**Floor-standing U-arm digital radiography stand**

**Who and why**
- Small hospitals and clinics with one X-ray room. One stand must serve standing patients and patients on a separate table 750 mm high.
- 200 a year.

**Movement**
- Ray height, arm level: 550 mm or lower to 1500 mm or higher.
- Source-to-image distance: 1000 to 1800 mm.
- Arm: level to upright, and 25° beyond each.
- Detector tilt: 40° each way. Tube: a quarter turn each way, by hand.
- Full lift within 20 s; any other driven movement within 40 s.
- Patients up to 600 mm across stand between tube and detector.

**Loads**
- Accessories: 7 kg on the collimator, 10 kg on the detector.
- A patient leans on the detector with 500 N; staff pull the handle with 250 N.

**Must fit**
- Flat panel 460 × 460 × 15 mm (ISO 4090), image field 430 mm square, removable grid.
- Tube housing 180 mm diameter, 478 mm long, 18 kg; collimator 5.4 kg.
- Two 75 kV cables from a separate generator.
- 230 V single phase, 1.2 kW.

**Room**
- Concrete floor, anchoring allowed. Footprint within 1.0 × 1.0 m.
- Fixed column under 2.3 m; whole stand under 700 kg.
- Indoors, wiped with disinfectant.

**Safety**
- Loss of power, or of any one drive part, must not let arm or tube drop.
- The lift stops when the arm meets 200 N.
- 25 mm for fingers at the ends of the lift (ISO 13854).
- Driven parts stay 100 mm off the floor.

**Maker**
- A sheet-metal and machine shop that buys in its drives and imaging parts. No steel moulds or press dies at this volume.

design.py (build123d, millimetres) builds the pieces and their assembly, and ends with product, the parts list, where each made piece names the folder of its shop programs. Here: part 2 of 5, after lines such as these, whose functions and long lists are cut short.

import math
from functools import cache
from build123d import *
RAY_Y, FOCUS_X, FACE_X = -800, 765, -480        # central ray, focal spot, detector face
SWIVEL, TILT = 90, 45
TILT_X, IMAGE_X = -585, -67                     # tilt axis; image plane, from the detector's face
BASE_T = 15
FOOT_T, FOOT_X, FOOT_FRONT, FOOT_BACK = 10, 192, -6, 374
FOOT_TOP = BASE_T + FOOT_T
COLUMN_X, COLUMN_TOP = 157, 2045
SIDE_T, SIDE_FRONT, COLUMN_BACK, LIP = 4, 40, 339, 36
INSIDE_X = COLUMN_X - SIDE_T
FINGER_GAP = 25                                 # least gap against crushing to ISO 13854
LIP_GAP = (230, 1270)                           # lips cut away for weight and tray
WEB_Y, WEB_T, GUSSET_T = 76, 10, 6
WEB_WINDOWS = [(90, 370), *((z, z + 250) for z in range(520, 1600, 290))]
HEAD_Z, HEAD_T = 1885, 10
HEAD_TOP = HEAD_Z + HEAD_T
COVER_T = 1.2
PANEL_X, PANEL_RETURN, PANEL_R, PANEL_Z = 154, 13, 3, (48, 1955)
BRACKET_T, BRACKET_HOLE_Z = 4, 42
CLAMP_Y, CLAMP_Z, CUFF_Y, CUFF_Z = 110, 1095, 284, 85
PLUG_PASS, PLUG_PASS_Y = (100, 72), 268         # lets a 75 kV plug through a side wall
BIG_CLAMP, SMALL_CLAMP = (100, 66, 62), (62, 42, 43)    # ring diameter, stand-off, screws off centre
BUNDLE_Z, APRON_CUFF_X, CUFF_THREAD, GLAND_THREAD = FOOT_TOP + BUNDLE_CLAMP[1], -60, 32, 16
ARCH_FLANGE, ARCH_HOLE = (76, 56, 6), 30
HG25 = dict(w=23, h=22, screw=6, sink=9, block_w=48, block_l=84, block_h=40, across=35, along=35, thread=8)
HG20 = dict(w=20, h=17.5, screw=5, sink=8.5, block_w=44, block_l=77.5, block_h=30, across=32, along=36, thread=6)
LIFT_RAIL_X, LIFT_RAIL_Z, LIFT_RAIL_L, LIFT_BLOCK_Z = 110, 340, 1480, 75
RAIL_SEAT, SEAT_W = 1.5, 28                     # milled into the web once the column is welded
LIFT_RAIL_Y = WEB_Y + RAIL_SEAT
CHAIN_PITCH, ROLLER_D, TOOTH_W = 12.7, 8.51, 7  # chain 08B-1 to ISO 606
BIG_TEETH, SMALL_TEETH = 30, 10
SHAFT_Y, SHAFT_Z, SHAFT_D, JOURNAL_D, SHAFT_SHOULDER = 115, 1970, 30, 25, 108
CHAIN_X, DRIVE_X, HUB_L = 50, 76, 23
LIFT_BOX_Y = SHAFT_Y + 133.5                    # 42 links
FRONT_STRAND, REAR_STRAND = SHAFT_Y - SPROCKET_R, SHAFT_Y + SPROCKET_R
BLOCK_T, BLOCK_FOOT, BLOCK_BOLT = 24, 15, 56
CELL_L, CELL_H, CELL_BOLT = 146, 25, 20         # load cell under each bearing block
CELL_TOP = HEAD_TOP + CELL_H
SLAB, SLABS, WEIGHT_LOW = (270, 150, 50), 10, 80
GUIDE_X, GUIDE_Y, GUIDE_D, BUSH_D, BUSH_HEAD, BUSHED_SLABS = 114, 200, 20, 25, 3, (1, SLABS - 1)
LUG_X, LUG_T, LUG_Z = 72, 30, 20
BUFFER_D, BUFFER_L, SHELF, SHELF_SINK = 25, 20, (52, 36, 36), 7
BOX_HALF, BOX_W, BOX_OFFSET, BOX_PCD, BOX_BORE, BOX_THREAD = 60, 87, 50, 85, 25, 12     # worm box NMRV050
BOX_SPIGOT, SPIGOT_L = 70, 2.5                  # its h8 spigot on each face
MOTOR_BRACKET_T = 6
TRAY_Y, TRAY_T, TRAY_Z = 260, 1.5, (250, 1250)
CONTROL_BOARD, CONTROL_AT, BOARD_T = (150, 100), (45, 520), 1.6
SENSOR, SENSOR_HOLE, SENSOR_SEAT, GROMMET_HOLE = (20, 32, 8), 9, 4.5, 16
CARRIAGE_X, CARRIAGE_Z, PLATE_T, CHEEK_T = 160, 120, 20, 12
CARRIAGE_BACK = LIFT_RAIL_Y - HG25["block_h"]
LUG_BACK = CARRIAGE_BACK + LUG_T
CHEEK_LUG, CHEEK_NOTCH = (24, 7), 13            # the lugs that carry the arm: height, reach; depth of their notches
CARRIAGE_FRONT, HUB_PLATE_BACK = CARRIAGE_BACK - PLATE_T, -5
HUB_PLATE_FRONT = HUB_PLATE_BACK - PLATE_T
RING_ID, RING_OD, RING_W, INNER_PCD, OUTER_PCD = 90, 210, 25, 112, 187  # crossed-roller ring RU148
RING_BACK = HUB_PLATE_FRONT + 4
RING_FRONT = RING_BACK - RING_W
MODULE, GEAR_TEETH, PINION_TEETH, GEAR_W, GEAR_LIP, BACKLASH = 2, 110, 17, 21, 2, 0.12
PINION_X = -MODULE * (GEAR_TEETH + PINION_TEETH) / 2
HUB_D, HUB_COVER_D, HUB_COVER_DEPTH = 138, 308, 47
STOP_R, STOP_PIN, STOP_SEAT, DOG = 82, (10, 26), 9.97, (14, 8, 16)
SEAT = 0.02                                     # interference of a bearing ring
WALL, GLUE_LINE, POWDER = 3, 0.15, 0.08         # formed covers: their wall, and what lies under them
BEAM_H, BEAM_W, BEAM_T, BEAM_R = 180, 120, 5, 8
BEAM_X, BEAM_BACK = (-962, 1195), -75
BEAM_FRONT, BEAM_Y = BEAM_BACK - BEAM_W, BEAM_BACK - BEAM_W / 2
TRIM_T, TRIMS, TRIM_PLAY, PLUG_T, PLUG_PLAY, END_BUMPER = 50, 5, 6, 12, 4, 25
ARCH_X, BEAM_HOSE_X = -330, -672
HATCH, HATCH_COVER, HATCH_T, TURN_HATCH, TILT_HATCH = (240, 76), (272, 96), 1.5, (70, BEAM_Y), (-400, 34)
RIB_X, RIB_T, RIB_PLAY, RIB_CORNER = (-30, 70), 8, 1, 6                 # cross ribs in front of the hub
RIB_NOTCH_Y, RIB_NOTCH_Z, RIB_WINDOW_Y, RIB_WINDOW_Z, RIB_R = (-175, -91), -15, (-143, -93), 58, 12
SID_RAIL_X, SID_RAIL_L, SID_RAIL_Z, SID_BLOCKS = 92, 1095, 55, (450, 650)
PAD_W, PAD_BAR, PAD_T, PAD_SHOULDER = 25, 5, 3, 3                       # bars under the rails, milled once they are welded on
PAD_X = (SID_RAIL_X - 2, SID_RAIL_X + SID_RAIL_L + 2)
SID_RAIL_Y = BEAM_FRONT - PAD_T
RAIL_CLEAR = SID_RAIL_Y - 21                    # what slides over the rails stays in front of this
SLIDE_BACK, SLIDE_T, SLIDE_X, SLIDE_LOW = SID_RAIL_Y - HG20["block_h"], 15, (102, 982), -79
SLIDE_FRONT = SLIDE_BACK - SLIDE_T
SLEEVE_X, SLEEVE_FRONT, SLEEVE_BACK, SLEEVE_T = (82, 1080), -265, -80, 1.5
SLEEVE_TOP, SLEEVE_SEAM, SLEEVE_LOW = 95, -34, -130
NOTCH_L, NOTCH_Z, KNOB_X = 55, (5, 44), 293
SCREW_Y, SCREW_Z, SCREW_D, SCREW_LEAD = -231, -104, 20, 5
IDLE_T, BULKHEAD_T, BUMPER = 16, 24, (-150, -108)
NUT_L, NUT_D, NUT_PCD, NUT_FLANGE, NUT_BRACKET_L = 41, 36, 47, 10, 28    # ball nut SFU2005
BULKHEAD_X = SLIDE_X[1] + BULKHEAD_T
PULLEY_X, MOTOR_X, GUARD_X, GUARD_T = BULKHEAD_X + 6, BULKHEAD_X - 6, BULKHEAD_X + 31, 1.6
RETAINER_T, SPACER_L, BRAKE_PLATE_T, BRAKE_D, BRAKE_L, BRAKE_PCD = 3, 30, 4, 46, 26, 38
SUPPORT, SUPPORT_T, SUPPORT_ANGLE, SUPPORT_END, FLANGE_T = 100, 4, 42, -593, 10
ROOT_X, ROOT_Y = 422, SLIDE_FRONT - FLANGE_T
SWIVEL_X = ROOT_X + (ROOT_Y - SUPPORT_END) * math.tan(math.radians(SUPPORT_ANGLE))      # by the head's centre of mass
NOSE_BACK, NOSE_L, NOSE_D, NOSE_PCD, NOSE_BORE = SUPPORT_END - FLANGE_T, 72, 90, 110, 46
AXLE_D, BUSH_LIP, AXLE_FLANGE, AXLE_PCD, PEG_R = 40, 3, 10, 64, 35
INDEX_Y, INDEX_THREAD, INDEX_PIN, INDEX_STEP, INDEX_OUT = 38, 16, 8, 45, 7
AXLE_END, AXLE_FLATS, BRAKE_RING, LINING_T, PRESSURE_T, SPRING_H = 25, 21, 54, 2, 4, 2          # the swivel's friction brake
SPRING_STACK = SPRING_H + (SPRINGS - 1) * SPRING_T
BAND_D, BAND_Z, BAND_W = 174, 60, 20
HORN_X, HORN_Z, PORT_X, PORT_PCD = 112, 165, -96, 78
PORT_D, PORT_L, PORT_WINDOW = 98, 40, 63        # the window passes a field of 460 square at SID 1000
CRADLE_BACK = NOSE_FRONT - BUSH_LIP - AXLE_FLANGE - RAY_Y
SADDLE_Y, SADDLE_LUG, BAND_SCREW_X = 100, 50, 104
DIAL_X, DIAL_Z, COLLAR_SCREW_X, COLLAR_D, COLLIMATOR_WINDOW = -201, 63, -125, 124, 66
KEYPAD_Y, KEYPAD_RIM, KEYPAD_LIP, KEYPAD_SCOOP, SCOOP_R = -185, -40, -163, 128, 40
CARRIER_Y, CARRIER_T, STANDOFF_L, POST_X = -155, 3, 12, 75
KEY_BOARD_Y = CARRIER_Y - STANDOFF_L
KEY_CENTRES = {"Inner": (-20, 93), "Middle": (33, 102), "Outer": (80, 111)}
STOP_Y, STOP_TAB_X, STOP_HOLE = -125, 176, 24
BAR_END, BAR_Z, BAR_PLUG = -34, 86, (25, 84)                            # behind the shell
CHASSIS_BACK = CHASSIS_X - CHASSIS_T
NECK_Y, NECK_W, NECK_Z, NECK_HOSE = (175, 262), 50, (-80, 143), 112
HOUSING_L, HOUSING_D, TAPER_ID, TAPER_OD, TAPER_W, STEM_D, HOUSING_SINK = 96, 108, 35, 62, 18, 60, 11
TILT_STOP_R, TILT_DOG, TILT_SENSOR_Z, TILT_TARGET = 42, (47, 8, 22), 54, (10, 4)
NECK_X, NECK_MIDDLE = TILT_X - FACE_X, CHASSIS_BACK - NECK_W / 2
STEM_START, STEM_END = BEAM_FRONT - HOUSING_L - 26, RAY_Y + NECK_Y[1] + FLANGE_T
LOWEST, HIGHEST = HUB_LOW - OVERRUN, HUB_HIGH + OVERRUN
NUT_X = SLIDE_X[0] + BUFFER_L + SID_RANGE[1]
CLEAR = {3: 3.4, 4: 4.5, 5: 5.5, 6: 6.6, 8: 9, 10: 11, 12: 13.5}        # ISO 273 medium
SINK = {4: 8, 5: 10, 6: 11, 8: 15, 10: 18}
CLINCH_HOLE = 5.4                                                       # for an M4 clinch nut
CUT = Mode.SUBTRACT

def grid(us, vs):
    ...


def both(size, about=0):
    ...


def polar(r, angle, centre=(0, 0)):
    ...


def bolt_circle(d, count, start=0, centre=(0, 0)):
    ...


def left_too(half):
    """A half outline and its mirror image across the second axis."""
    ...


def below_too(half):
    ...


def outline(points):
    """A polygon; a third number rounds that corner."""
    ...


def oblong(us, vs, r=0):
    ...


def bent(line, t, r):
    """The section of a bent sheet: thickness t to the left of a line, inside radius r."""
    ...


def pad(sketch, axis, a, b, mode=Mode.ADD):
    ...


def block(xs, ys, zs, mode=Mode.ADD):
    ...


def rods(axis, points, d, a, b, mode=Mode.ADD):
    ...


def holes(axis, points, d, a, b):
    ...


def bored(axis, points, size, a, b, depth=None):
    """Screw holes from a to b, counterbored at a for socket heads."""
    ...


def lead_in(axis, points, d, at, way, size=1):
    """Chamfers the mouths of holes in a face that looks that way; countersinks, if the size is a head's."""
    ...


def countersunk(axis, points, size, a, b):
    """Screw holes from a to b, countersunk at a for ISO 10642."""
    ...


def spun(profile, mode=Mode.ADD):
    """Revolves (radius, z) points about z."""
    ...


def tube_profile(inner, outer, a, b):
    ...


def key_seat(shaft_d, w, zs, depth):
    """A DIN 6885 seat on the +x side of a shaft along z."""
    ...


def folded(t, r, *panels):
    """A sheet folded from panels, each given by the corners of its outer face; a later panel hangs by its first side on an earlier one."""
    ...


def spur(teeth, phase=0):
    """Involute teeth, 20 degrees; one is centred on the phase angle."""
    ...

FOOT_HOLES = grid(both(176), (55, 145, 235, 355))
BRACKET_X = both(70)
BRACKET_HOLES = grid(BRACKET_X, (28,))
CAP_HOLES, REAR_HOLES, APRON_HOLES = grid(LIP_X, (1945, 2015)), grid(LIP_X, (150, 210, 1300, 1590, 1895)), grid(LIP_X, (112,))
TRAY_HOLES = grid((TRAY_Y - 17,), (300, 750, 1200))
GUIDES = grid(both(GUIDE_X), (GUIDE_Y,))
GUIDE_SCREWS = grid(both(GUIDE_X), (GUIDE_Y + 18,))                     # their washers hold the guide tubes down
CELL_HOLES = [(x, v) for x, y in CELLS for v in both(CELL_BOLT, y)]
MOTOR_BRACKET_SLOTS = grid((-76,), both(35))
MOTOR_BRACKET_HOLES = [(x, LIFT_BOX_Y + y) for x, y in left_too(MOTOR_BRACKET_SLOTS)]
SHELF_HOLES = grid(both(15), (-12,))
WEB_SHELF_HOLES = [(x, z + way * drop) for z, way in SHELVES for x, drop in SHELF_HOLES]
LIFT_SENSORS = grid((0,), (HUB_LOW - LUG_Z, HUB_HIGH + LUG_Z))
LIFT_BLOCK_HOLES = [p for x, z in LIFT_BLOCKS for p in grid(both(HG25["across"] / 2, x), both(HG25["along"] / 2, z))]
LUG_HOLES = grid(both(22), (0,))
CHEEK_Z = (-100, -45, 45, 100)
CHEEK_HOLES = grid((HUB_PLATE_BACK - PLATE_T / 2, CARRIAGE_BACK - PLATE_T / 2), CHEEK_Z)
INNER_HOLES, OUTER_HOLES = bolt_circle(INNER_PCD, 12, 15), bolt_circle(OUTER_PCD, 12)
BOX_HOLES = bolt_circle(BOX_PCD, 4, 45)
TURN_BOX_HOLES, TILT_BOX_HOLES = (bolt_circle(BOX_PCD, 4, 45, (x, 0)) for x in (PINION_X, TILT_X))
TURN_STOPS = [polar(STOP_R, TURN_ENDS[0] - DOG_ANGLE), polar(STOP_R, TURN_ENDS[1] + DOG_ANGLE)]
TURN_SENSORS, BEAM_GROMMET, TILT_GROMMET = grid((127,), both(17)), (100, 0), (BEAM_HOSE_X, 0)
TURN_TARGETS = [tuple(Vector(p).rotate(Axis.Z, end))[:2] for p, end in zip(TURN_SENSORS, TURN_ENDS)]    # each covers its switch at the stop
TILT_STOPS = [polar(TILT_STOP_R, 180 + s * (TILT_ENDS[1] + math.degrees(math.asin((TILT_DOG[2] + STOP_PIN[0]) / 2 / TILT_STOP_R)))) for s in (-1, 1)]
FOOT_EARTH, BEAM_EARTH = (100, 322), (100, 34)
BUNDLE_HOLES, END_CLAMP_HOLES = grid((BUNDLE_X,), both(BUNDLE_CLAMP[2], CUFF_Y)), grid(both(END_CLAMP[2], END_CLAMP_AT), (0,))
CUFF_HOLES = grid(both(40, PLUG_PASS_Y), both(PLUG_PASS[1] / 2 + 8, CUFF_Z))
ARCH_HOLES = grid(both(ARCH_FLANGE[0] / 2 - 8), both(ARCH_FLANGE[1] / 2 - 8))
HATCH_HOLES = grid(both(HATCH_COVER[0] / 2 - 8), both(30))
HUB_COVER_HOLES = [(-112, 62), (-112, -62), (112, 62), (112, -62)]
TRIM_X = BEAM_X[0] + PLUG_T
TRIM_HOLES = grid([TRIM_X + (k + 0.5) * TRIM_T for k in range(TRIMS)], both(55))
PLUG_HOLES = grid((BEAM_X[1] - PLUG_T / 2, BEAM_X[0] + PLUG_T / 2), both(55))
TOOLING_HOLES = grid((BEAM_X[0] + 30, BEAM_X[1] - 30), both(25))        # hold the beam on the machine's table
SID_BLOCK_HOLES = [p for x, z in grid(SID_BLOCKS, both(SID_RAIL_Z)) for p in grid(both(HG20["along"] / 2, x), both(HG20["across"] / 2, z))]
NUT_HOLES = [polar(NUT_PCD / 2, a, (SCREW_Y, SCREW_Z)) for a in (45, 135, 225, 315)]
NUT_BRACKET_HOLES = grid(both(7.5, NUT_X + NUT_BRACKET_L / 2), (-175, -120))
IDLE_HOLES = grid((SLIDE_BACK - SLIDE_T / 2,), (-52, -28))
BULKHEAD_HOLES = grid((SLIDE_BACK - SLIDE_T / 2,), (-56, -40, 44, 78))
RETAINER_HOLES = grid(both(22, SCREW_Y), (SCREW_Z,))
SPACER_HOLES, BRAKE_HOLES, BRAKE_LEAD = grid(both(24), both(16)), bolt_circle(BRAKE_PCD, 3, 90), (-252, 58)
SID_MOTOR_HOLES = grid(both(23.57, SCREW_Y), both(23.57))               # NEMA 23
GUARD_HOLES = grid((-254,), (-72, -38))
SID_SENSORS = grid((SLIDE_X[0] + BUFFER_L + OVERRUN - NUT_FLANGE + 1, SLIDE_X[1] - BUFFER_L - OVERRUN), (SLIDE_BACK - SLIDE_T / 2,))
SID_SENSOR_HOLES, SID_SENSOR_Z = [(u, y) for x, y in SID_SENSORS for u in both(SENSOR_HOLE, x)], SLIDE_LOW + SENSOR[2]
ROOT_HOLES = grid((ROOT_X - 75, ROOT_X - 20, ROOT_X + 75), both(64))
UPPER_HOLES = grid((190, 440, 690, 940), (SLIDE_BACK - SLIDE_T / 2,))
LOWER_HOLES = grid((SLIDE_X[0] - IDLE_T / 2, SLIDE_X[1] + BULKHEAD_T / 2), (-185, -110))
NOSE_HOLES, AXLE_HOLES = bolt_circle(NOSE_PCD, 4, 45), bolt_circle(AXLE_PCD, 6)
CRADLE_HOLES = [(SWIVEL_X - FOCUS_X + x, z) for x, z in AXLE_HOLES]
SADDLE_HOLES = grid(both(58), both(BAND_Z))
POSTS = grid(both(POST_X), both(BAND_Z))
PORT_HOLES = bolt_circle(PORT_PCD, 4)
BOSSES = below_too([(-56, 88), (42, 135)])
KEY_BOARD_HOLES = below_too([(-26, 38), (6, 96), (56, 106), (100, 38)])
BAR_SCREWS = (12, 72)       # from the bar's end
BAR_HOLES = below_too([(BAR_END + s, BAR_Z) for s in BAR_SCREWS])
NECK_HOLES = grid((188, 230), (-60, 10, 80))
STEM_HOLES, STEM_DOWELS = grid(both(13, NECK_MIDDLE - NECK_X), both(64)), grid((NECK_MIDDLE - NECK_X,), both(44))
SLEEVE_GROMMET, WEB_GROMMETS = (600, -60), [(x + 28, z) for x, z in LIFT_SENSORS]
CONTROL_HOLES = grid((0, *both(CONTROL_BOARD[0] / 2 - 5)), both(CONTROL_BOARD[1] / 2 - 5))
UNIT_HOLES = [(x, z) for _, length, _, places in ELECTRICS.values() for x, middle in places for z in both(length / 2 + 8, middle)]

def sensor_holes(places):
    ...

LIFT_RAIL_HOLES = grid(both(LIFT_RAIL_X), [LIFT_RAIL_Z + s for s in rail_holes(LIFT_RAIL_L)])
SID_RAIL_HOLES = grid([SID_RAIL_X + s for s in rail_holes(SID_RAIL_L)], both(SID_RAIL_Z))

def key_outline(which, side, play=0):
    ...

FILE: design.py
def dial_arc(r):
    with BuildSketch() as sketch:
        SlotArc(Edge.make_circle(r, start_angle=-95, end_angle=95), 1.2)
        with PolarLocations(r + 2, 7, -90, 180, endpoint=True):
            Rectangle(4, 1.2)
    return sketch.sketch


@cache
def make_collimator_knob():
    with BuildPart() as part:
        spun([(0, 0), (21, 0), (21, 4), (19, 5), (18, 17, 3), (0, 18)])
        with PolarLocations(20, 18), Locations((0, 0, 12)):
            Cylinder(2, 13, mode=CUT)
    return part.part


# ================================================================ Column frame and lift
@cache
def make_foot_plate():
    with BuildPart() as part:
        pad(oblong(both(FOOT_X), (FOOT_FRONT, FOOT_BACK), 10), "z", BASE_T, FOOT_TOP)
        pad(oblong(both(88), (115, 330), 15), "z", BASE_T, FOOT_TOP, CUT)
        holes("z", FOOT_HOLES, CLEAR[10], BASE_T, FOOT_TOP)
        holes("z", GUIDES, GUIDE_D + 0.5, BASE_T, FOOT_TOP)
        holes("z", BRACKET_HOLES, 6, BASE_T, FOOT_TOP)
        holes("z", BUNDLE_HOLES + [FOOT_EARTH], 4, BASE_T, FOOT_TOP)
    return part.part


def column_side(side):
    """What the two side walls share; side is 1 on the right."""
    line = [(side * COLUMN_X, SIDE_FRONT), (side * COLUMN_X, COLUMN_BACK), (side * (COLUMN_X - LIP), COLUMN_BACK)]
    pad(bent(line[::side], SIDE_T, SIDE_T), "z", FOOT_TOP, COLUMN_TOP - COVER_T)
    reach = CARRIAGE_Z + BUFFER_L + FINGER_GAP      # leaves the finger gap even with a buffer squeezed flat
    for zs in ((FOOT_TOP, LOWEST - reach), (HIGHEST + reach, COLUMN_TOP - COVER_T)):     # the carriage's slot is shut beyond its travel
        block((side * INSIDE_X, side * COLUMN_X), (PANEL_RETURN + 2, SIDE_FRONT), zs)
    for zs in (LIP_GAP, (COLUMN_TOP - 8, COLUMN_TOP)):
        block(both(COLUMN_X), (COLUMN_BACK - 2.5 * SIDE_T, COLUMN_BACK), zs, CUT)
    holes("y", CAP_HOLES + REAR_HOLES + APRON_HOLES, 4, COLUMN_BACK - SIDE_T, COLUMN_BACK)
    holes("x", TRAY_HOLES, CLEAR[4], *both(COLUMN_X))


def clamp_holes(clamp):
    return grid((CLAMP_Y,), both(clamp[2], CLAMP_Z))


@cache
def make_right_side():
    with BuildPart() as part:
        column_side(1)
        holes("x", clamp_holes(BIG_CLAMP) + CUFF_HOLES, 4, INSIDE_X, COLUMN_X)
        pad(oblong(both(PLUG_PASS[0] / 2, PLUG_PASS_Y), both(PLUG_PASS[1] / 2, CUFF_Z), 15), "x", INSIDE_X, COLUMN_X, CUT)
    return part.part


@cache
def make_left_side():
    with BuildPart() as part:
        column_side(-1)
        holes("x", clamp_holes(SMALL_CLAMP), 4, -COLUMN_X, -INSIDE_X)
        pad(oblong(both(PLUG_PASS[0] / 2, PLUG_PASS_Y), (0, FOOT_TOP + PLUG_PASS[1]), 15), "x", -COLUMN_X, -INSIDE_X, CUT)
    return part.part


def web_seats():
    """For the two rails, each with a shoulder on its left, and for the two limit switches."""
    rails = [oblong((x - HG25["w"] / 2, x - HG25["w"] / 2 + SEAT_W), (LIFT_RAIL_Z - 10, LIFT_RAIL_Z + LIFT_RAIL_L + 10), 8) for x in both(LIFT_RAIL_X)]
    return rails + [oblong(both(SENSOR[0] / 2 + 4, x), both(SENSOR[1] / 2 + 5, z), 8) for x, z in LIFT_SENSORS]


@cache
def make_web():
    front, back = WEB_Y, WEB_Y + WEB_T
    with BuildPart() as part:
        block(both(INSIDE_X), (front, back), (FOOT_TOP, HEAD_Z))
        for seat in web_seats():
            pad(seat, "y", front, LIFT_RAIL_Y, CUT)
        holes("y", LIFT_RAIL_HOLES + WEB_SHELF_HOLES, 6, front, back)
        holes("y", sensor_holes(LIFT_SENSORS), 3, front, back)
        holes("y", WEB_GROMMETS, GROMMET_HOLE, front, back)
        for zs in WEB_WINDOWS:
            pad(oblong(both(80), zs, 30), "y", front, back, CUT)
    return part.part


@cache
def make_gusset():
    with BuildPart() as part:
        pad(outline([(0, 10), (-10, 0), (-68, 0), (-68, 20), (-16, 180), (0, 180)]), "x", *both(GUSSET_T / 2))
    return part.part


@cache
def make_head_plate():
    low, top = HEAD_Z, HEAD_TOP
    with BuildPart() as part:
        pad(outline(left_too([(148, 2), (148, PANEL_RETURN + 2), (INSIDE_X, PANEL_RETURN + 2), (INSIDE_X, COLUMN_BACK - 10), (40, COLUMN_BACK - 10), (40, LIFT_BOX_Y + 10, 6)])), "z", low, top)
        for x, y in grid(both(CHAIN_X), (FRONT_STRAND, REAR_STRAND)):
            pad(oblong(both(14, x), both(12, y), 5), "z", low, top, CUT)
        holes("z", GUIDES, GUIDE_D + 0.5, low, top)
        holes("z", BRACKET_HOLES + GUIDE_SCREWS, 6, low, top)
        holes("z", MOTOR_BRACKET_HOLES + CELL_HOLES, 8, low, top)
    return part.part


@cache
def make_panel_bracket():
    with BuildPart() as part:
        pad(bent([(COVER_T, 55), (COVER_T, 0), (40, 0)], BRACKET_T, BRACKET_T), "x", *both(90))
        holes("z", BRACKET_HOLES, CLEAR[6], 0, BRACKET_T)
        holes("y", grid(BRACKET_X, (BRACKET_HOLE_Z,)), 4, COVER_T, COVER_T + BRACKET_T)
    return part.part


@cache
def make_buffer_shelf():
    """Its origin lies on the web, level with the shelf's top."""
    with BuildPart() as part:
        block(both(SHELF[0] / 2), (-SHELF[1], 0), (-SHELF[2], 0))
        bored("y", SHELF_HOLES, 6, -SHELF[1], 0, SHELF_SINK)
        holes("z", [(0, FRONT_STRAND - WEB_Y - 2)], 6, -14, 0)
    return part.part


@cache
def make_bearing_block():
    """Holds a 6205 and stands on a load cell; its origin is on the shaft, at the inner face."""
    low = CELL_TOP - SHAFT_Z
    with BuildPart() as part:
        pad(outline(left_too([(CELL_L / 2, low), (CELL_L / 2, low + BLOCK_FOOT, 3), (38, low + BLOCK_FOOT, 9), (38, 38, 37)])), "x", 0, BLOCK_T)
        holes("x", [(0, 0)], 52 - SEAT, 0, 15)
        holes("x", [(0, 0)], 45, 0, BLOCK_T)
        lead_in("x", [(0, 0)], 52 - SEAT, 0, -1)
        holes("z", grid((BLOCK_T / 2,), both(BLOCK_BOLT)), CLEAR[10], low, low + BLOCK_FOOT)
    return part.part


SPROCKETS = [(-CHAIN_X - TOOTH_W / 2, 1), (CHAIN_X + TOOTH_W / 2, -1), (DRIVE_X - TOOTH_W / 2, 1), (TOOTH_W / 2 - DRIVE_X, -1)]     # face of the teeth away from the hub, way to the hub
SPROCKET_KEYS = [x + way * (TOOTH_W + HUB_L) / 2 for x, way in SPROCKETS]


@cache
def make_head_shaft():
    r, j, end = SHAFT_D / 2 - 0.035, (JOURNAL_D + SEAT / 2) / 2, SHAFT_SHOULDER + 17
    with BuildPart() as part:
        spun(below_too([(0, end), (j - 1, end), (j, end - 1), (j, SHAFT_SHOULDER), (r - 0.5, SHAFT_SHOULDER), (r, SHAFT_SHOULDER - 0.5)]))
        for z in SPROCKET_KEYS:
            key_seat(SHAFT_D, 8, both(14, z), 4)
    return part.part


def sprocket_outline(teeth):
    """Roller seats, and flanks that are arcs about the next roller."""
    r, seat, half = CHAIN_PITCH / 2 / math.sin(math.pi / teeth), ROLLER_D / 2 + 0.1, 180 / teeth
    chord, flank, rise = r * math.cos(math.pi / teeth), CHAIN_PITCH - seat, 3.6
    side = [(chord + h, math.sqrt(flank ** 2 - h ** 2) - CHAIN_PITCH / 2) for h in (0, rise / 2, rise)]
    tooth = [Edge.make_three_point_arc(*((u, s * v) for u, v in side)) for s in (1, -1)]
    tooth.append(Edge.make_three_point_arc(side[2], (math.hypot(*side[2]), 0), (side[2][0], -side[2][1])))
    tooth.append(Edge.make_three_point_arc(side[0], polar(r - seat, half), Vector(chord, -side[0][1]).rotate(Axis.Z, 2 * half)))
    return Face(Wire.combine([e.rotate(Axis.Z, 2 * half * k) for k in range(teeth) for e in tooth])[0])


def sprocket(teeth, hub_d, hub_l, bore, key_w, key_to):
    pad(sprocket_outline(teeth), "z", 0, TOOTH_W)
    rods("z", [(0, 0)], hub_d, TOOTH_W, TOOTH_W + hub_l)
    holes("z", [(0, 0)], bore, 0, TOOTH_W + hub_l)
    for z, way in ((0, -1), (TOOTH_W + hub_l, 1)):
        lead_in("z", [(0, 0)], bore, z, way, 0.5)
    block((0, key_to), both(key_w / 2), (0, TOOTH_W + hub_l), CUT)


@cache
def make_sprocket():
    with BuildPart() as part:
        sprocket(BIG_TEETH, 55, HUB_L, SHAFT_D, 8, 18.3)
        holes("y", [(0, TOOTH_W + HUB_L / 2)], 6, 0, 30)
    return part.part


@cache
def make_drive_sprocket():
    with BuildPart() as part:
        sprocket(SMALL_TEETH, 28, 18, 16, 5, 10.3)
        holes("y", [(0, TOOTH_W + 10)], 5, 0, 30)
    return part.part


@cache
def make_motor_bracket():
    """One on each face of the worm box; its origin is under the output, and its slots tension the drive chains."""
    x, t = -BOX_W / 2, MOTOR_BRACKET_T
    with BuildPart() as part:
        pad(bent([(-92, HEAD_TOP), (x, HEAD_TOP), (x, SHAFT_Z + 50)], t, 8), "y", *both(50))
        holes("x", bolt_circle(BOX_PCD, 4, 45, (0, SHAFT_Z)), CLEAR[8], x - t, x)
        holes("x", [(0, SHAFT_Z)], BOX_SPIGOT + 0.3, x - t, x)
        for u, v in MOTOR_BRACKET_SLOTS:
            pad(oblong(both(CLEAR[8] / 2, u), both(CLEAR[8] / 2 + 2.5, v), CLEAR[8] / 2), "z", HEAD_TOP, HEAD_TOP + t, CUT)
    return part.part


@cache
def make_weight_slab():
    seats = grid(both(GUIDE_X), (GUIDE_Y - REAR_STRAND,))
    with BuildPart() as part:
        block(both(SLAB[0] / 2), both(SLAB[1] / 2), (0, SLAB[2]))
        holes("z", grid(both(CHAIN_X), (0,)), 13, 0, SLAB[2])
        holes("z", seats, BUSH_D, 0, SLAB[2])
        lead_in("z", seats, BUSH_D, SLAB[2], 1, BUSH_HEAD)
    return part.part


@cache
def make_guide_bush():
    """Its head lies in a slab's countersink, under the next slab."""
    bore, seat, head = GUIDE_D / 2 + 0.3, BUSH_D / 2 - 0.1, BUSH_D / 2 + BUSH_HEAD - 0.8
    with BuildPart() as part:
        spun([(bore + 1, -0.2), (head, -0.2), (head, -0.8), (seat, -BUSH_HEAD - 0.1), (seat, -24), (seat - 0.6, -25), (bore, -25), (bore, -1.2)])
    return part.part


@cache
def make_guide_tube():
    with BuildPart() as part:
        spun(tube_profile(GUIDE_D - 4, GUIDE_D, 0, HEAD_TOP - BASE_T))
    return part.part


@cache
def make_tray():
    """Carries the electrics and closes the weight's shaft."""
    front = TRAY_Y - TRAY_T
    with BuildPart() as part:
        pad(bent([(INSIDE_X, TRAY_Y - 27), (INSIDE_X, TRAY_Y), (-INSIDE_X, TRAY_Y), (-INSIDE_X, TRAY_Y - 27)], TRAY_T, TRAY_T), "z", *TRAY_Z)
        holes("x", TRAY_HOLES, CLINCH_HOLE, *both(INSIDE_X))
        holes("y", UNIT_HOLES, CLINCH_HOLE, front, TRAY_Y)
        holes("y", [EARTH], 4, front, TRAY_Y)               # M4 clinch stud
        holes("y", CONTROL_POSTS, 4.2, front, TRAY_Y)       # M3 clinch standoffs
    return part.part


EARTH = (-100, 285)
CONTROL_POSTS = [(CONTROL_AT[0] + x, CONTROL_AT[1] + z) for x, z in CONTROL_HOLES]


@cache
def make_control_board():
    with BuildPart() as part:
        pad(oblong(both(CONTROL_BOARD[0] / 2), both(CONTROL_BOARD[1] / 2)), "z", 0, BOARD_T)
        holes("z", CONTROL_HOLES, 3.2, 0, BOARD_T)
    return part.part


# ================================================================ Carriage and hub
def carriage_blank(sketch, front, back):
    pad(sketch, "y", front, back)
    for side in (-1, 1):
        pad(oblong(both(CHEEK_NOTCH, side * CARRIAGE_X), both(CHEEK_LUG[0] / 2 + 0.05), 6), "y", front, back, CUT)
        holes("x", grid(((front + back) / 2,), CHEEK_Z), 8, side * CARRIAGE_X, side * (CARRIAGE_X - 23))


@cache
def make_carriage_plate():
    """Runs behind the scale panel."""
    with BuildPart() as part:
        carriage_blank(oblong(both(CARRIAGE_X), both(CARRIAGE_Z)), CARRIAGE_FRONT, CARRIAGE_BACK)
        bored("y", LIFT_BLOCK_HOLES, 6, CARRIAGE_FRONT, CARRIAGE_BACK)
        bored("y", LUG_HOLES, 10, CARRIAGE_FRONT, CARRIAGE_BACK)
    return part.part


@cache
def make_chain_lug():
    with BuildPart() as part:
        block(both(LUG_X), (CARRIAGE_BACK, LUG_BACK), both(LUG_Z))
        holes("y", LUG_HOLES, 10, CARRIAGE_BACK, LUG_BACK)
        holes("z", grid(both(CHAIN_X), (FRONT_STRAND,)), 13, *both(LUG_Z))
    return part.part


@cache
def make_hub_plate():
    with BuildSketch() as lobes:        # close the hub cover from behind
        Rectangle(2 * CARRIAGE_X, 2 * CARRIAGE_Z)
        Circle(HUB_COVER_D / 2 - 2)
        fillet([v for v in lobes.vertices() if abs(v.X) < CARRIAGE_X - 1], 12)
    with BuildPart() as part:
        carriage_blank(lobes.face(), HUB_PLATE_FRONT, HUB_PLATE_BACK)
        holes("y", [(0, 0)], RING_OD + 0.15, HUB_PLATE_FRONT, RING_BACK)
        holes("y", [(0, 0)], 150, HUB_PLATE_FRONT, HUB_PLATE_BACK)
        lead_in("y", [(0, 0)], RING_OD + 0.15, HUB_PLATE_FRONT, -1)
        bored("y", OUTER_HOLES, 8, HUB_PLATE_BACK, RING_BACK)
        holes("y", TURN_TARGETS, 10, HUB_PLATE_FRONT, HUB_PLATE_BACK)
    return part.part


@cache
def make_cheek():
    """Reaches round the scale panel; its tongues space the two plates, and its lugs carry them. Its origin is on the face that lies on them."""
    (height, reach), front = CHEEK_LUG, HUB_PLATE_FRONT
    with BuildPart() as part:
        pad(oblong((front, CARRIAGE_BACK), both(CARRIAGE_Z)), "x", 0, CHEEK_T)
        for side in (-1, 1):
            block((-3, 0), (HUB_PLATE_BACK, CARRIAGE_FRONT), (side * (height / 2 + 22), side * CARRIAGE_Z))
        for y in (front, CARRIAGE_FRONT):
            pad(outline(below_too([(y + PLATE_T, height / 2), (y + 3, height / 2), (y, height / 2 - 2)])), "x", -reach, 0)
        countersunk("x", CHEEK_HOLES, 8, CHEEK_T, 0)
    return part.part


@cache
def make_ring_gear():
    """; z runs from the bearing's face toward the beam."""
    top = GEAR_W - GEAR_LIP
    with BuildPart() as part:
        pad(spur(GEAR_TEETH), "z", -GEAR_LIP, top)
        spun([(0, -GEAR_LIP), (RING_OD / 2 + 0.5, -GEAR_LIP), (RING_OD / 2, -GEAR_LIP + 0.5), (RING_OD / 2, 0), (73, 0), (73, top), (0, top)], CUT)
        holes("z", OUTER_HOLES, 8, 0, top)
        holes("z", TURN_STOPS, STOP_SEAT, 0, top)
    return part.part


PINION_L = BEAM_T - SPIGOT_L + RING_FRONT + GEAR_LIP - BEAM_BACK        # from the worm box's hub to the pinion's end

@cache
def make_pinion():
    """Cut on its shaft; z runs from the worm box's hub."""
    tail = BOX_BORE / 2 - 0.01
    with BuildPart() as part:
        pad(spur(PINION_TEETH), "z", PINION_L - GEAR_W - 1, PINION_L)
        spun([(0, -44), (tail - 1, -44), (tail, -43), (tail, 0), (14, 0), (14, PINION_L - 1), (0, PINION_L - 1)])
        holes("z", [(0, 0)], CLEAR[8], -44, PINION_L)
        key_seat(BOX_BORE, 8, both(18, -22), 4)
    return part.part


PINION_NUT_L, PINION_NUT_KEY = 46, 20


@cache
def make_pinion_nut():
    """Keyed into the far end of the worm box's bore, where it takes the pinion's screw."""
    r = BOX_BORE / 2 - 0.02
    with BuildPart() as part:
        spun([(0, -4), (17, -4), (17, 0), (r, 0), (r, PINION_NUT_L - 1), (r - 1, PINION_NUT_L), (0, PINION_NUT_L)])
        holes("z", [(0, 0)], 8, PINION_NUT_L - 28, PINION_NUT_L)
        key_seat(BOX_BORE, 8, both(14, PINION_NUT_KEY), 4)
    return part.part


def hub_profile(stock=0):
    """Face and pilot keep some stock until the hub is welded on."""
    face, pilot, r = RING_FRONT - BEAM_BACK, RING_ID / 2 - 0.015, HUB_D / 2
    return [(36, 0), (r, 0), (r, face - 1), (r - 1 - stock, face + stock), (pilot + stock, face + stock), (pilot + stock, face + 7 - stock), (pilot - 1, face + 8), (36, face + 8)]


@cache
def make_hub():
    """Welded to the beam; z runs from the beam to the bearing."""
    face = RING_FRONT - BEAM_BACK
    with BuildPart() as part:
        spun(hub_profile())
        holes("z", INNER_HOLES, 8, face - 20, face)
    return part.part


@cache
def make_stop_dog():
    """Welded to the beam, where it meets the ring gear's two pins."""
    with BuildPart() as part:
        block(both(DOG[0] / 2, STOP_R - 3), (BEAM_BACK, BEAM_BACK + DOG[1]), both(DOG[2] / 2))
    return part.part


# ================================================================ Arm and slide
def about(middle, points):
    return [(middle[0] + u, middle[1] + v) for u, v in points]


def hatch(middle, size=HATCH):
    return oblong(both(size[0] / 2, middle[0]), both(size[1] / 2, middle[1]), 12)


@cache
def make_beam():
    """Hollow section 180 x 120 x 5, its seam on top."""
    front, back, low, top = BEAM_FRONT, BEAM_BACK, -BEAM_H / 2, BEAM_H / 2
    with BuildPart() as part:
        pad(oblong((front, back), (low, top), BEAM_R), "x", *BEAM_X)
        pad(oblong((front + BEAM_T, back - BEAM_T), (low + BEAM_T, top - BEAM_T), BEAM_R - BEAM_T), "x", *BEAM_X, CUT)
        holes("y", TOOLING_HOLES, CLEAR[6], front, back)
        pad(hatch(TILT_HATCH), "y", back - BEAM_T, back, CUT)
        pad(hatch(TURN_HATCH), "z", low, low + BEAM_T, CUT)
        for points, d in ((SID_RAIL_HOLES, 5), (TILT_BOX_HOLES, CLEAR[8]), ([(TILT_X, 0)], BOX_SPIGOT), ([TILT_GROMMET], GROMMET_HOLE)):
            holes("y", points, d, front, front + BEAM_T)
        for points, d in ((TURN_BOX_HOLES, CLEAR[8]), ([(PINION_X, 0)], BOX_SPIGOT), ([BEAM_EARTH, *about(TILT_HATCH, HATCH_HOLES)], 4), (sensor_holes(TURN_SENSORS), 3),
                          ([BEAM_GROMMET], GROMMET_HOLE), (HUB_COVER_HOLES, 5), (TRIM_HOLES + PLUG_HOLES, 7.5)):
            holes("y", points, d, back - BEAM_T, back)
        for points, d in ((NUT_BRACKET_HOLES, 5), (about(TURN_HATCH, HATCH_HOLES), 4), ([(BEAM_HOSE_X, BEAM_Y)], CUFF_THREAD)):
            holes("z", points, d, low, low + BEAM_T)
        for points, d in ((about((ARCH_X, BEAM_Y), ARCH_HOLES), 5), ([(ARCH_X, BEAM_Y)], ARCH_HOLE)):
            holes("z", points, d, top - BEAM_T, top)
    return part.part


@cache
def make_beam_rib():
    """Leads the hub's moment into all walls of the beam. It straddles the turn motor, and is fillet welded through the floor's hatch."""
    inside = BEAM_H / 2 - BEAM_T
    with BuildPart() as part:
        pad(oblong((BEAM_FRONT + BEAM_T + RIB_PLAY, BEAM_BACK - BEAM_T), (-inside, inside - RIB_PLAY), RIB_CORNER), "x", *both(RIB_T / 2))
        pad(oblong(RIB_NOTCH_Y, (-inside - RIB_R, RIB_NOTCH_Z), RIB_R), "x", *both(RIB_T / 2), CUT)
        pad(oblong(RIB_WINDOW_Y, both(14, RIB_WINDOW_Z), RIB_R), "x", *both(RIB_T / 2), CUT)       # cable way
    return part.part


@cache
def make_hatch_cover():
    """Behind each cover a hand reaches a motor's plug, and the motor comes out."""
    with BuildPart() as part:
        pad(hatch((0, 0), HATCH_COVER), "z", 0, HATCH_T)
        holes("z", HATCH_HOLES, CLEAR[4], 0, HATCH_T)
    return part.part


PAD_Z = (SID_RAIL_Z + HG20["w"] / 2 + PAD_SHOULDER - PAD_W, SID_RAIL_Z + HG20["w"] / 2 + PAD_SHOULDER)


@cache
def make_rail_pad():
    """The seat and shoulder of an SID rail."""
    with BuildPart() as part:
        block(PAD_X, (BEAM_FRONT - PAD_BAR, BEAM_FRONT), PAD_Z)
        block(PAD_X, (BEAM_FRONT - PAD_BAR, SID_RAIL_Y), (PAD_Z[0], PAD_Z[1] - PAD_SHOULDER), CUT)
        holes("y", [p for p in SID_RAIL_HOLES if p[1] > 0], CLEAR[5], SID_RAIL_Y, BEAM_FRONT)
    return part.part


def beam_plug(xs, zs, play, screws):
    """Its screws draw it against the beam's back wall."""
    back = BEAM_BACK - BEAM_T
    pad(oblong((BEAM_FRONT + BEAM_T + play, back), zs, 8), "x", *xs)
    holes("y", screws, 6, back - 16, back)


@cache
def make_trim_weight():
    """Lies on the beam's floor behind the detector; five balance the arm at an SID of about 1300."""
    inside = BEAM_H / 2 - BEAM_T
    with BuildPart() as part:
        beam_plug((TRIM_X, TRIM_X + TRIM_T), (-inside, inside - TRIM_PLAY), TRIM_PLAY, TRIM_HOLES[:2])
    return part.part


@cache
def make_end_plug():
    with BuildPart() as part:
        beam_plug((BEAM_X[1] - PLUG_T, BEAM_X[1]), both(BEAM_H / 2 - BEAM_T - PLUG_PLAY / 2), PLUG_PLAY, PLUG_HOLES[:2])
        holes("x", [(BEAM_Y, 0)], 10, BEAM_X[1] - PLUG_T, BEAM_X[1])
    return part.part


@cache
def make_nut_bracket():
    top, low, beam, x0, x1 = SCREW_Z + 22, SCREW_Z - 22, -BEAM_H / 2, NUT_X, NUT_X + NUT_BRACKET_L
    with BuildPart() as part:
        pad(outline([(-260, low, 3), (-205, low, 10), (-195, low + 4, 10), (-108, low + 4, 3), (-108, beam), (-192, beam, 10), (-208, top, 5), (-260, top, 3)]), "x", x0, x1)
        holes("x", [(SCREW_Y, SCREW_Z)], NUT_D, x0, x1)
        lead_in("x", [(SCREW_Y, SCREW_Z)], NUT_D, x0, -1, 0.5)
        holes("x", NUT_HOLES, 6, x0, x0 + 18)
        bored("z", NUT_BRACKET_HOLES, 5, low + 4, beam, 7)
    return part.part


@cache
def make_slide_plate():
    (x0, x1), top, front, back = SLIDE_X, SLEEVE_TOP - SLEEVE_T, SLIDE_FRONT, SLIDE_BACK
    left, right = SID_SENSORS[0][0] + SENSOR[1] + 8, SID_SENSORS[1][0] - SENSOR[1] - 8      # notches, where the limit switches look down on the nut's bracket
    with BuildPart() as part:
        pad(outline([(x0, SID_SENSOR_Z), (left, SID_SENSOR_Z, 6), (left, SLIDE_LOW), (right, SLIDE_LOW), (right, SID_SENSOR_Z, 6), (x1, SID_SENSOR_Z),
                     (x1, -31), (845, -31, 8), (845, 31, 8), (x1, 31), (x1, top), (150, top, 5), (150, -12, 10), (x0, -12)]), "y", front, back)
        for xs, zs in (((178, 268), (-48, 62)), ((535, 605), (-48, 62)), ((700, 815), (-48, 62))):
            pad(oblong(xs, zs, 15), "y", front, back, CUT)
        bored("y", SID_BLOCK_HOLES, 5, front, back)
        holes("y", ROOT_HOLES + [(KNOB_X, SLEEVE_SEAM)], 8, front, back)
        holes("z", SID_SENSOR_HOLES, 3, SID_SENSOR_Z, SID_SENSOR_Z + 9)
        holes("z", UPPER_HOLES, 4, top - 12, top)
        holes("x", IDLE_HOLES, 6, x0, x0 + 20)
        holes("x", BULKHEAD_HOLES, 6, x1 - 20, x1)
    return part.part


LEG_Z = -BEAM_H / 2 - 5


def bulkhead(upper, inner, outer, screws):
    """What the two bulkheads share: the leg under the beam, a buffer on the inner face, and their screws."""
    low = SLEEVE_LOW + SLEEVE_T
    pad(outline([(-261, low, 2), (-85, low, 2), (-85, LEG_Z, 2), *upper]), "x", inner, outer)
    bored("x", screws, 6, outer, inner)
    holes("x", [(SCREW_Y, SCREW_Z)], 28, inner, outer)
    holes("x", [BUMPER], 6, inner, outer)
    holes("z", LOWER_HOLES, 5, low, low + 12)


@cache
def make_idle_bulkhead():
    """Holds the ball screw's floating bearing."""
    inner = SLIDE_X[0]
    with BuildPart() as part:
        bulkhead([(RAIL_CLEAR, LEG_Z, 8), (RAIL_CLEAR, -16, 4), (-261, -16, 4)], inner, inner - IDLE_T, IDLE_HOLES)
        holes("x", [(SCREW_Y, SCREW_Z)], 32, inner - 11, inner)
        lead_in("x", [(SCREW_Y, SCREW_Z)], 32, inner, 1, 0.5)
    return part.part


@cache
def make_drive_bulkhead():
    """Holds the ball screw's fixed bearings and the SID motor."""
    inner, outer, near, rail = SLIDE_X[1], BULKHEAD_X, BEAM_FRONT - 4, RAIL_CLEAR
    with BuildPart() as part:
        bulkhead([(near, LEG_Z, 8), (near, -72, 3), (rail, -72, 8), (rail, -38, 8), (near, -38, 3), (near, 38, 3), (rail, 38, 8), (rail, 90, 4), (-261, 90, 4)],
                 inner, outer, BULKHEAD_HOLES)
        holes("x", [(SCREW_Y, SCREW_Z)], 32, outer - 18, outer)
        lead_in("x", [(SCREW_Y, SCREW_Z)], 32, outer, 1, 0.5)
        holes("x", RETAINER_HOLES, 4, outer - 12, outer)
        holes("x", GUARD_HOLES, 4, outer - 14, outer)
        holes("x", about((SCREW_Y, SCREW_Z), SPACER_HOLES), 5, outer - 18, outer)
        holes("x", [BRAKE_LEAD], 8, inner, outer)
        block((inner, MOTOR_X), (-270, near + 5), both(30), CUT)
        holes("x", [(SCREW_Y, 0)], 41, MOTOR_X, outer)          # NEMA 23; the motor shifts 1.3 each way to tension the belt
        holes("x", SID_MOTOR_HOLES, CLEAR[6], MOTOR_X, outer)
    return part.part


@cache
def make_belt_guard():
    """Stands on two legs over the SID belt."""
    room = lambda grow: Face(belt_loop(18 + grow, 11 + grow, -SCREW_Z)).rotate(Axis.Z, 90).translate((SCREW_Y, SCREW_Z))
    with BuildPart() as part:
        pad(room(GUARD_T), "x", PULLEY_X, GUARD_X)
        for y, z in GUARD_HOLES:
            pad(oblong((y - 5, SCREW_Y), both(5, z), 4), "x", PULLEY_X, GUARD_X)
            rods("x", [(y, z)], 9, BULKHEAD_X, PULLEY_X)
        pad(room(0), "x", PULLEY_X, GUARD_X - GUARD_T, CUT)
        holes("x", GUARD_HOLES, CLEAR[4], BULKHEAD_X, GUARD_X)
        holes("x", [(SCREW_Y, SCREW_Z)], 15, PULLEY_X, GUARD_X)
        block((PULLEY_X, GUARD_X), (RAIL_CLEAR + 1, BEAM_FRONT), both(HG20["w"] / 2 + 3, -SID_RAIL_Z), CUT)     # the lower rail passes here
    return part.part


def spacer_plate(t, bore):
    pad(oblong(both(30), both(23), 5), "z", 0, t)
    holes("z", [(0, 0)], bore, 0, t)
    holes("z", SPACER_HOLES, CLEAR[5], 0, t)


@cache
def make_bearing_retainer():
    with BuildPart() as part:
        spacer_plate(RETAINER_T, 27)
        holes("z", [(y - SCREW_Y, 0) for y, _ in RETAINER_HOLES], CLEAR[4], 0, RETAINER_T)
    return part.part


@cache
def make_brake_plate():
    """Stands on four spacers over the belt guard and holds the ball screw's brake."""
    with BuildPart() as part:
        spacer_plate(BRAKE_PLATE_T, 18)
        holes("z", BRAKE_HOLES, 3, 0, BRAKE_PLATE_T)
    return part.part


@cache
def make_root_flange():
    with BuildPart() as part:
        pad(oblong(both(92, ROOT_X), both(78), 10), "y", ROOT_Y, SLIDE_FRONT)
        holes("y", ROOT_HOLES, CLEAR[8], ROOT_Y, SLIDE_FRONT)
        holes("y", [(ROOT_X, 0)], 50, ROOT_Y, SLIDE_FRONT)
    return part.part


SUPPORT_L = (SWIVEL_X - ROOT_X) / math.sin(math.radians(SUPPORT_ANGLE))


@cache
def make_tube_support():
    """Hollow section 100 x 100 x 4 with parallel mitres."""
    half, slant = SUPPORT / 2, math.tan(math.radians(SUPPORT_ANGLE))
    with BuildPart() as part:
        pad(oblong(both(half), both(half), 7), "x", -SUPPORT, SUPPORT_L + SUPPORT)
        pad(oblong(both(half - SUPPORT_T), both(half - SUPPORT_T), 7 - SUPPORT_T), "x", -SUPPORT, SUPPORT_L + SUPPORT, CUT)
        pad(outline([(x + y * slant, y) for x, y in ((0, -60), (SUPPORT_L, -60), (SUPPORT_L, 60), (0, 60))]), "z", *both(60), Mode.INTERSECT)
        holes("z", END_CLAMP_HOLES, 4, -half, SUPPORT_T - half)
    return part.part


@cache
def make_nose_plate():
    with BuildPart() as part:
        pad(oblong(both(82), both(66), 12), "z", 0, FLANGE_T)
        holes("z", [(0, 0)], 62, 0, FLANGE_T)
        holes("z", NOSE_HOLES, 8, 0, FLANGE_T)
    return part.part


def swivel_slot():
    """The peg meets its ends at the two ends of the swivel."""
    reach = SWIVEL - math.degrees(0.2 / PEG_R)
    with BuildSketch() as sketch:
        SlotArc(Edge.make_circle(PEG_R, start_angle=270 - reach, end_angle=270 + reach), 8.4)
    return sketch.face()


@cache
def make_nose():
    """The swivel's housing; z runs toward the tube."""
    bore, r = NOSE_BORE / 2, NOSE_D / 2
    with BuildPart() as part:
        spun([(bore + 0.5, 0), (65, 0), (65, 11), (64, 12), (r, 12), (r, NOSE_L - 1), (r - 1, NOSE_L), (bore + 0.5, NOSE_L), (bore, NOSE_L - 0.5), (bore, 0.5)])
        holes("z", NOSE_HOLES, CLEAR[8], 0, 12)
        holes("y", [(0, INDEX_Y)], INDEX_THREAD, 0, r)
        pad(swivel_slot(), "z", NOSE_L - 9, NOSE_L, CUT)
    return part.part


@cache
def make_swivel_bush():
    bore, seat = AXLE_D / 2, NOSE_BORE / 2 + 0.025
    with BuildPart() as part:
        spun([(bore + 0.5, BUSH_LIP), (27, BUSH_LIP), (27, 0), (seat, 0), (seat, -21), (seat - 0.5, -22), (bore, -22), (bore, BUSH_LIP - 0.5)])
    return part.part


BRAKE_Z = -NOSE_L - 2 * BUSH_LIP                # behind the rear bush
AXLE_L = LINING_T + PRESSURE_T + SPRING_STACK - BRAKE_Z
INDEX_ANGLES = range(90 - SWIVEL, 91 + SWIVEL, INDEX_STEP)


def axle_end(play=0):
    """Two flats turn the pressure washer with the axle."""
    with BuildSketch() as sketch:
        Circle(AXLE_END / 2 + play)
        Rectangle(AXLE_FLATS + 2 * play, 2 * AXLE_END, mode=Mode.INTERSECT)
    return sketch.face()


@cache
def make_tube_axle():
    """z runs toward the tube from the flange's back."""
    r, step = AXLE_D / 2 - 0.05, BRAKE_Z + 1
    with BuildPart() as part:
        spun([(0, step), (r - 1, step), (r, step + 1), (r, 0), (44, 0), (44, AXLE_FLANGE), (14.98, AXLE_FLANGE), (14.98, AXLE_FLANGE + 4), (14, AXLE_FLANGE + 5), (0, AXLE_FLANGE + 5)])
        pad(axle_end(), "z", -AXLE_L, step)
        holes("z", [(0, 0)], 10, -AXLE_L, 26 - AXLE_L)
        holes("z", AXLE_HOLES, 6, 0, AXLE_FLANGE)
        holes("z", [(0, -PEG_R)], 7.97, 0, AXLE_FLANGE)
        with Locations(*[Rot(0, 0, a) * Pos(AXLE_D / 2 - 2.5, 0, INDEX_Y - NOSE_L - BUSH_LIP) for a in INDEX_ANGLES]):
            Cylinder(INDEX_PIN / 2, 10, rotation=(0, 90, 0), mode=CUT)
    return part.part


@cache
def make_pressure_washer():
    with BuildPart() as part:
        rods("z", [(0, 0)], BRAKE_RING, 0, PRESSURE_T)
        pad(axle_end(0.2), "z", 0, PRESSURE_T, CUT)
    return part.part


@cache
def make_axle_washer():
    with BuildPart() as part:
        spun(tube_profile(CLEAR[10], 36, 0, 5))
    return part.part


@cache
def make_cradle_plate():
    with BuildPart() as part:
        pad(oblong((-84, 76), both(BAND_Z + 13), 10), "y", SADDLE_Y, CRADLE_BACK)
        holes("y", [(SWIVEL_X - FOCUS_X, 0)], 30, SADDLE_Y, CRADLE_BACK)
        bored("y", CRADLE_HOLES, 6, SADDLE_Y, CRADLE_BACK)
        holes("y", SADDLE_HOLES, CLEAR[8], SADDLE_Y, CRADLE_BACK)
    return part.part


@cache
def make_saddle():
    """The rear half of a split ring."""
    with BuildPart() as part:
        pad(outline(left_too([(116, 1), (116, SADDLE_LUG, 3), (89, SADDLE_LUG, 8), (75, SADDLE_Y, 4)])), "z", *both(BAND_W / 2))
        holes("z", [(0, 0)], BAND_D, *both(BAND_W))
        holes("y", grid(both(BAND_SCREW_X), (0,)), CLEAR[8], 0, SADDLE_LUG)
        holes("y", [(x, 0) for x, z in SADDLE_HOLES if z > 0], 8, SADDLE_Y - 23, SADDLE_Y)
    return part.part


@cache
def make_ring_cap():
    """The front half of a split ring; the keypad's posts find their places in its wide holes before their set screws hold them."""
    with BuildPart() as part:
        pad(outline(left_too([(116, -1), (116, -42, 20), (90, -SADDLE_Y, 8)])), "z", *both(BAND_W / 2))
        holes("z", [(0, 0)], BAND_D, *both(BAND_W))
        holes("y", grid(both(BAND_SCREW_X), (0,)), 8, -26, 0)
        holes("y", grid(both(POST_X), (0,)), 11.5, -SADDLE_Y, 16 - SADDLE_Y)
        holes("z", grid(both(POST_X), (7 - SADDLE_Y,)), 5, 0, BAND_W / 2)
    return part.part


@cache
def make_keypad_post():
    """A set screw stands in its spigot's groove."""
    length = -SADDLE_Y - CARRIER_Y
    with BuildPart() as part:
        spun([(0, -13), (4.4, -13), (4.97, -12.4), (4.97, -9.6), (4, -9.6), (4, -4.4), (4.97, -4.4), (4.97, 0), (8, 0), (8, length), (0, length)])
        holes("z", [(0, 0)], 6, length - 16, length)
    return part.part


def port_window():
    return oblong(both(PORT_WINDOW / 2), both(PORT_WINDOW / 2), 7.5)


def port_profile():
    (near, far), r, bore = both(3.2, PORT_X - COLLAR_SCREW_X), PORT_D / 2, PORT_WINDOW / 2 - 0.5
    return [(bore, 0), (r, 0), (r, near), (r - 2.5, near), (r - 2.5, far), (r, far), (r, PORT_L - 1), (r - 1, PORT_L), (bore, PORT_L)]


@cache
def make_port_adapter():
    """Screwed to the tube's port; the collimator's set screws stand in its groove, so that a slack one can't drop it."""
    with BuildPart() as part:
        spun(port_profile())
        pad(port_window(), "z", 0, PORT_L, CUT)
        bored("z", PORT_HOLES, 6, PORT_L, 0)
    return part.part


@cache
def make_keypad_carrier():
    """Its two ears reach the left posts; a bent tab holds the stop button."""
    front, tab = CARRIER_Y - CARRIER_T, STOP_TAB_X + CARRIER_T
    half = [(tab, 22), (tab - 12, 22), (150, 100), (112, 158), (80, 158), (-66, 110), (-66, 82), (-POST_X - 9, BAND_Z + 9), (-POST_X - 9, BAND_Z - 9), (-66, 38)]
    with BuildPart() as part:
        folded(CARRIER_T, CARRIER_T, [(x, front, z) for x, z in below_too(half)], [(tab, front, -22), (tab, front, 22), (tab, STOP_Y + 22, 22), (tab, STOP_Y + 22, -22)])
        pad(oblong((-15, 85), both(26), 8), "y", front, CARRIER_Y, CUT)
        for points, d in ((POSTS + BAR_HOLES, CLEAR[6]), (BOSSES, CLEAR[4]), (KEY_BOARD_HOLES, 4.2)):
            holes("y", points, d, front, CARRIER_Y)
        holes("x", [(STOP_Y, 0)], 16.3, STOP_TAB_X, tab)        # 16 mm panel cut-out
    return part.part


@cache
def make_bar_plug():
    """Closes an end of the handlebar and takes its screws; it lies along x."""
    d, length = BAR_PLUG
    with BuildPart() as part:
        rods("x", [(0, 0)], d, 0, length)
        holes("y", grid(BAR_SCREWS, (0,)), 6, *both(d))
    return part.part


KEY_BOARD = below_too([(120, 126), (-38, 105)])


@cache
def make_key_board():
    with BuildPart() as part:
        pad(outline(KEY_BOARD), "z", 0, BOARD_T)
        holes("z", KEY_BOARD_HOLES, 3.2, 0, BOARD_T)
    return part.part


def boss(d, length):
    """Bonded into a formed cover; takes a 4.2 mm tapping screw at z = 0."""
    spun([(1.65, 0), (d / 2, 0), (d / 2, length), (0, length), (0, 20), (1.65, 20)])


@cache
def make_shell_boss():
    with BuildPart() as part:
        boss(12, CARRIER_Y - CARRIER_T - KEYPAD_Y - WALL)
    return part.part


@cache
def make_key(which, side):
    """A cap with a rim behind the shell, pushed on its switch's square stem; it ends flush with the shell's face, so that brushing past moves nothing."""
    (x, z), top, rim = KEY_CENTRES[which], KEYPAD_Y, KEYPAD_Y + WALL + 0.6
    stem = KEY_BOARD_Y - BOARD_T - 7.3
    with BuildPart() as part:
        pad(key_outline(which, side), "y", top, rim)
        chamfer(part.faces().sort_by(Axis.Y)[0].edges(), 0.8)
        pad(key_outline(which, side, 1.5), "y", rim, rim + 1.6)
        rods("y", [(x, side * z)], 9, rim, stem + 2.4)
        block(both(1.88, x), (stem, stem + 2.4), both(1.88, side * z), CUT)
    return part.part


# ================================================================ Detector mounting and inside
STOP_DEPTH = 15


@cache
def make_tilt_housing():
    """z runs from the beam's face toward the detector; its spigot shares the beam's bore with the worm box's."""
    seat, r, end, spigot = TAPER_OD / 2 - SEAT, HOUSING_D / 2, HOUSING_L, BOX_SPIGOT / 2 - 0.02
    with BuildPart() as part:
        spun([(seat + 1, -2), (spigot - 0.5, -2), (spigot, -1.5), (spigot, 0), (r, 0), (r, end - 2), (r - 2, end), (seat + 1, end), (seat, end - 1), (seat, end - TAPER_W),
              (27.5, end - TAPER_W), (27.5, 12 + TAPER_W), (seat, 12 + TAPER_W), (seat, -1)])
        bored("z", BOX_HOLES, 8, end, 0, HOUSING_SINK)
        holes("z", TILT_STOPS, STOP_SEAT, end - STOP_DEPTH, end)
        holes("y", [(0, TILT_SENSOR_Z)], 8, *both(r))
    return part.part


@cache
def make_tilt_axle():
    """z as for its housing; the thread is for a KM7 lock nut, M35 x 1.5. At each end of the tilt a blind hole comes under a limit switch."""
    tail, r, head, (d, depth) = BOX_BORE / 2 - 0.01, TAPER_ID / 2, BEAM_FRONT - STEM_START, TILT_TARGET
    off = 90 - TILT - math.degrees(math.asin(d / 2 / r))
    with BuildPart() as part:
        spun([(0, -49), (tail - 1, -49), (tail, -48), (tail, 1), (r - 1.2, 1), (r, 2.2), (r, 13), (r - 1.2, 13), (r - 1.2, 17), (r + SEAT / 2, 17), (r + SEAT / 2, HOUSING_L), (22, HOUSING_L),
              (22, HOUSING_L + 3), (STEM_D / 2, HOUSING_L + 3), (STEM_D / 2, head), (25.9, head), (25.9, head + 14), (24.9, head + 15), (0, head + 15)])
        key_seat(BOX_BORE, 8, both(18, -BEAM_T - 22), 4)
        with Locations(*[Rot(0, 0, a) * Pos(r, 0, TILT_SENSOR_Z) for a in both(off, 180)]):
            Cylinder(d / 2, 2 * depth, rotation=(0, 90, 0), mode=CUT)
    return part.part


@cache
def make_tilt_dog():
    """Welded to the axle's collar, where it meets the housing's two pins."""
    reach, t, w = TILT_DOG
    with BuildPart() as part:
        pad(outline(below_too([(-20, w / 2), (-reach, w / 2, 3)])), "z", 0, t)
        holes("z", [(0, 0)], STEM_D, 0, t)
    return part.part


@cache
def make_stem():
    with BuildPart() as part:
        spun(tube_profile(STEM_D - 8, STEM_D, 0, STEM_START - STEM_END))
    return part.part


@cache
def make_stem_flange():
    with BuildPart() as part:
        pad(oblong(both(46), both(78), 14), "z", 0, FLANGE_T)
        holes("z", STEM_HOLES, CLEAR[8], 0, FLANGE_T)
        holes("z", STEM_DOWELS, 8.03, 0, FLANGE_T)
        holes("z", BOX_HOLES, SINK[8], 0, FLANGE_T)     # the housing's screws and their driver pass here
        holes("z", [(0, 0)], 20, 0, FLANGE_T)
    return part.part


@cache
def make_neck_block():
    y0, y1 = NECK_Y
    with BuildPart() as part:
        pad(oblong((CHASSIS_BACK - NECK_W, CHASSIS_BACK), NECK_Z, 5), "y", y0, y1)
        holes("x", NECK_HOLES, 8, CHASSIS_BACK - 24, CHASSIS_BACK)
        holes("y", about((NECK_X, 0), STEM_HOLES), 8, y1 - 21, y1)
        holes("y", about((NECK_X, 0), STEM_DOWELS), 7.97, y1 - 12, y1)
        holes("y", [(NECK_MIDDLE, NECK_HOSE)], CUFF_THREAD, y1 - 16, y1)
        holes("y", [(NECK_MIDDLE, NECK_HOSE)], CUFF_THREAD - 1.5, y0, y1)
    return part.part
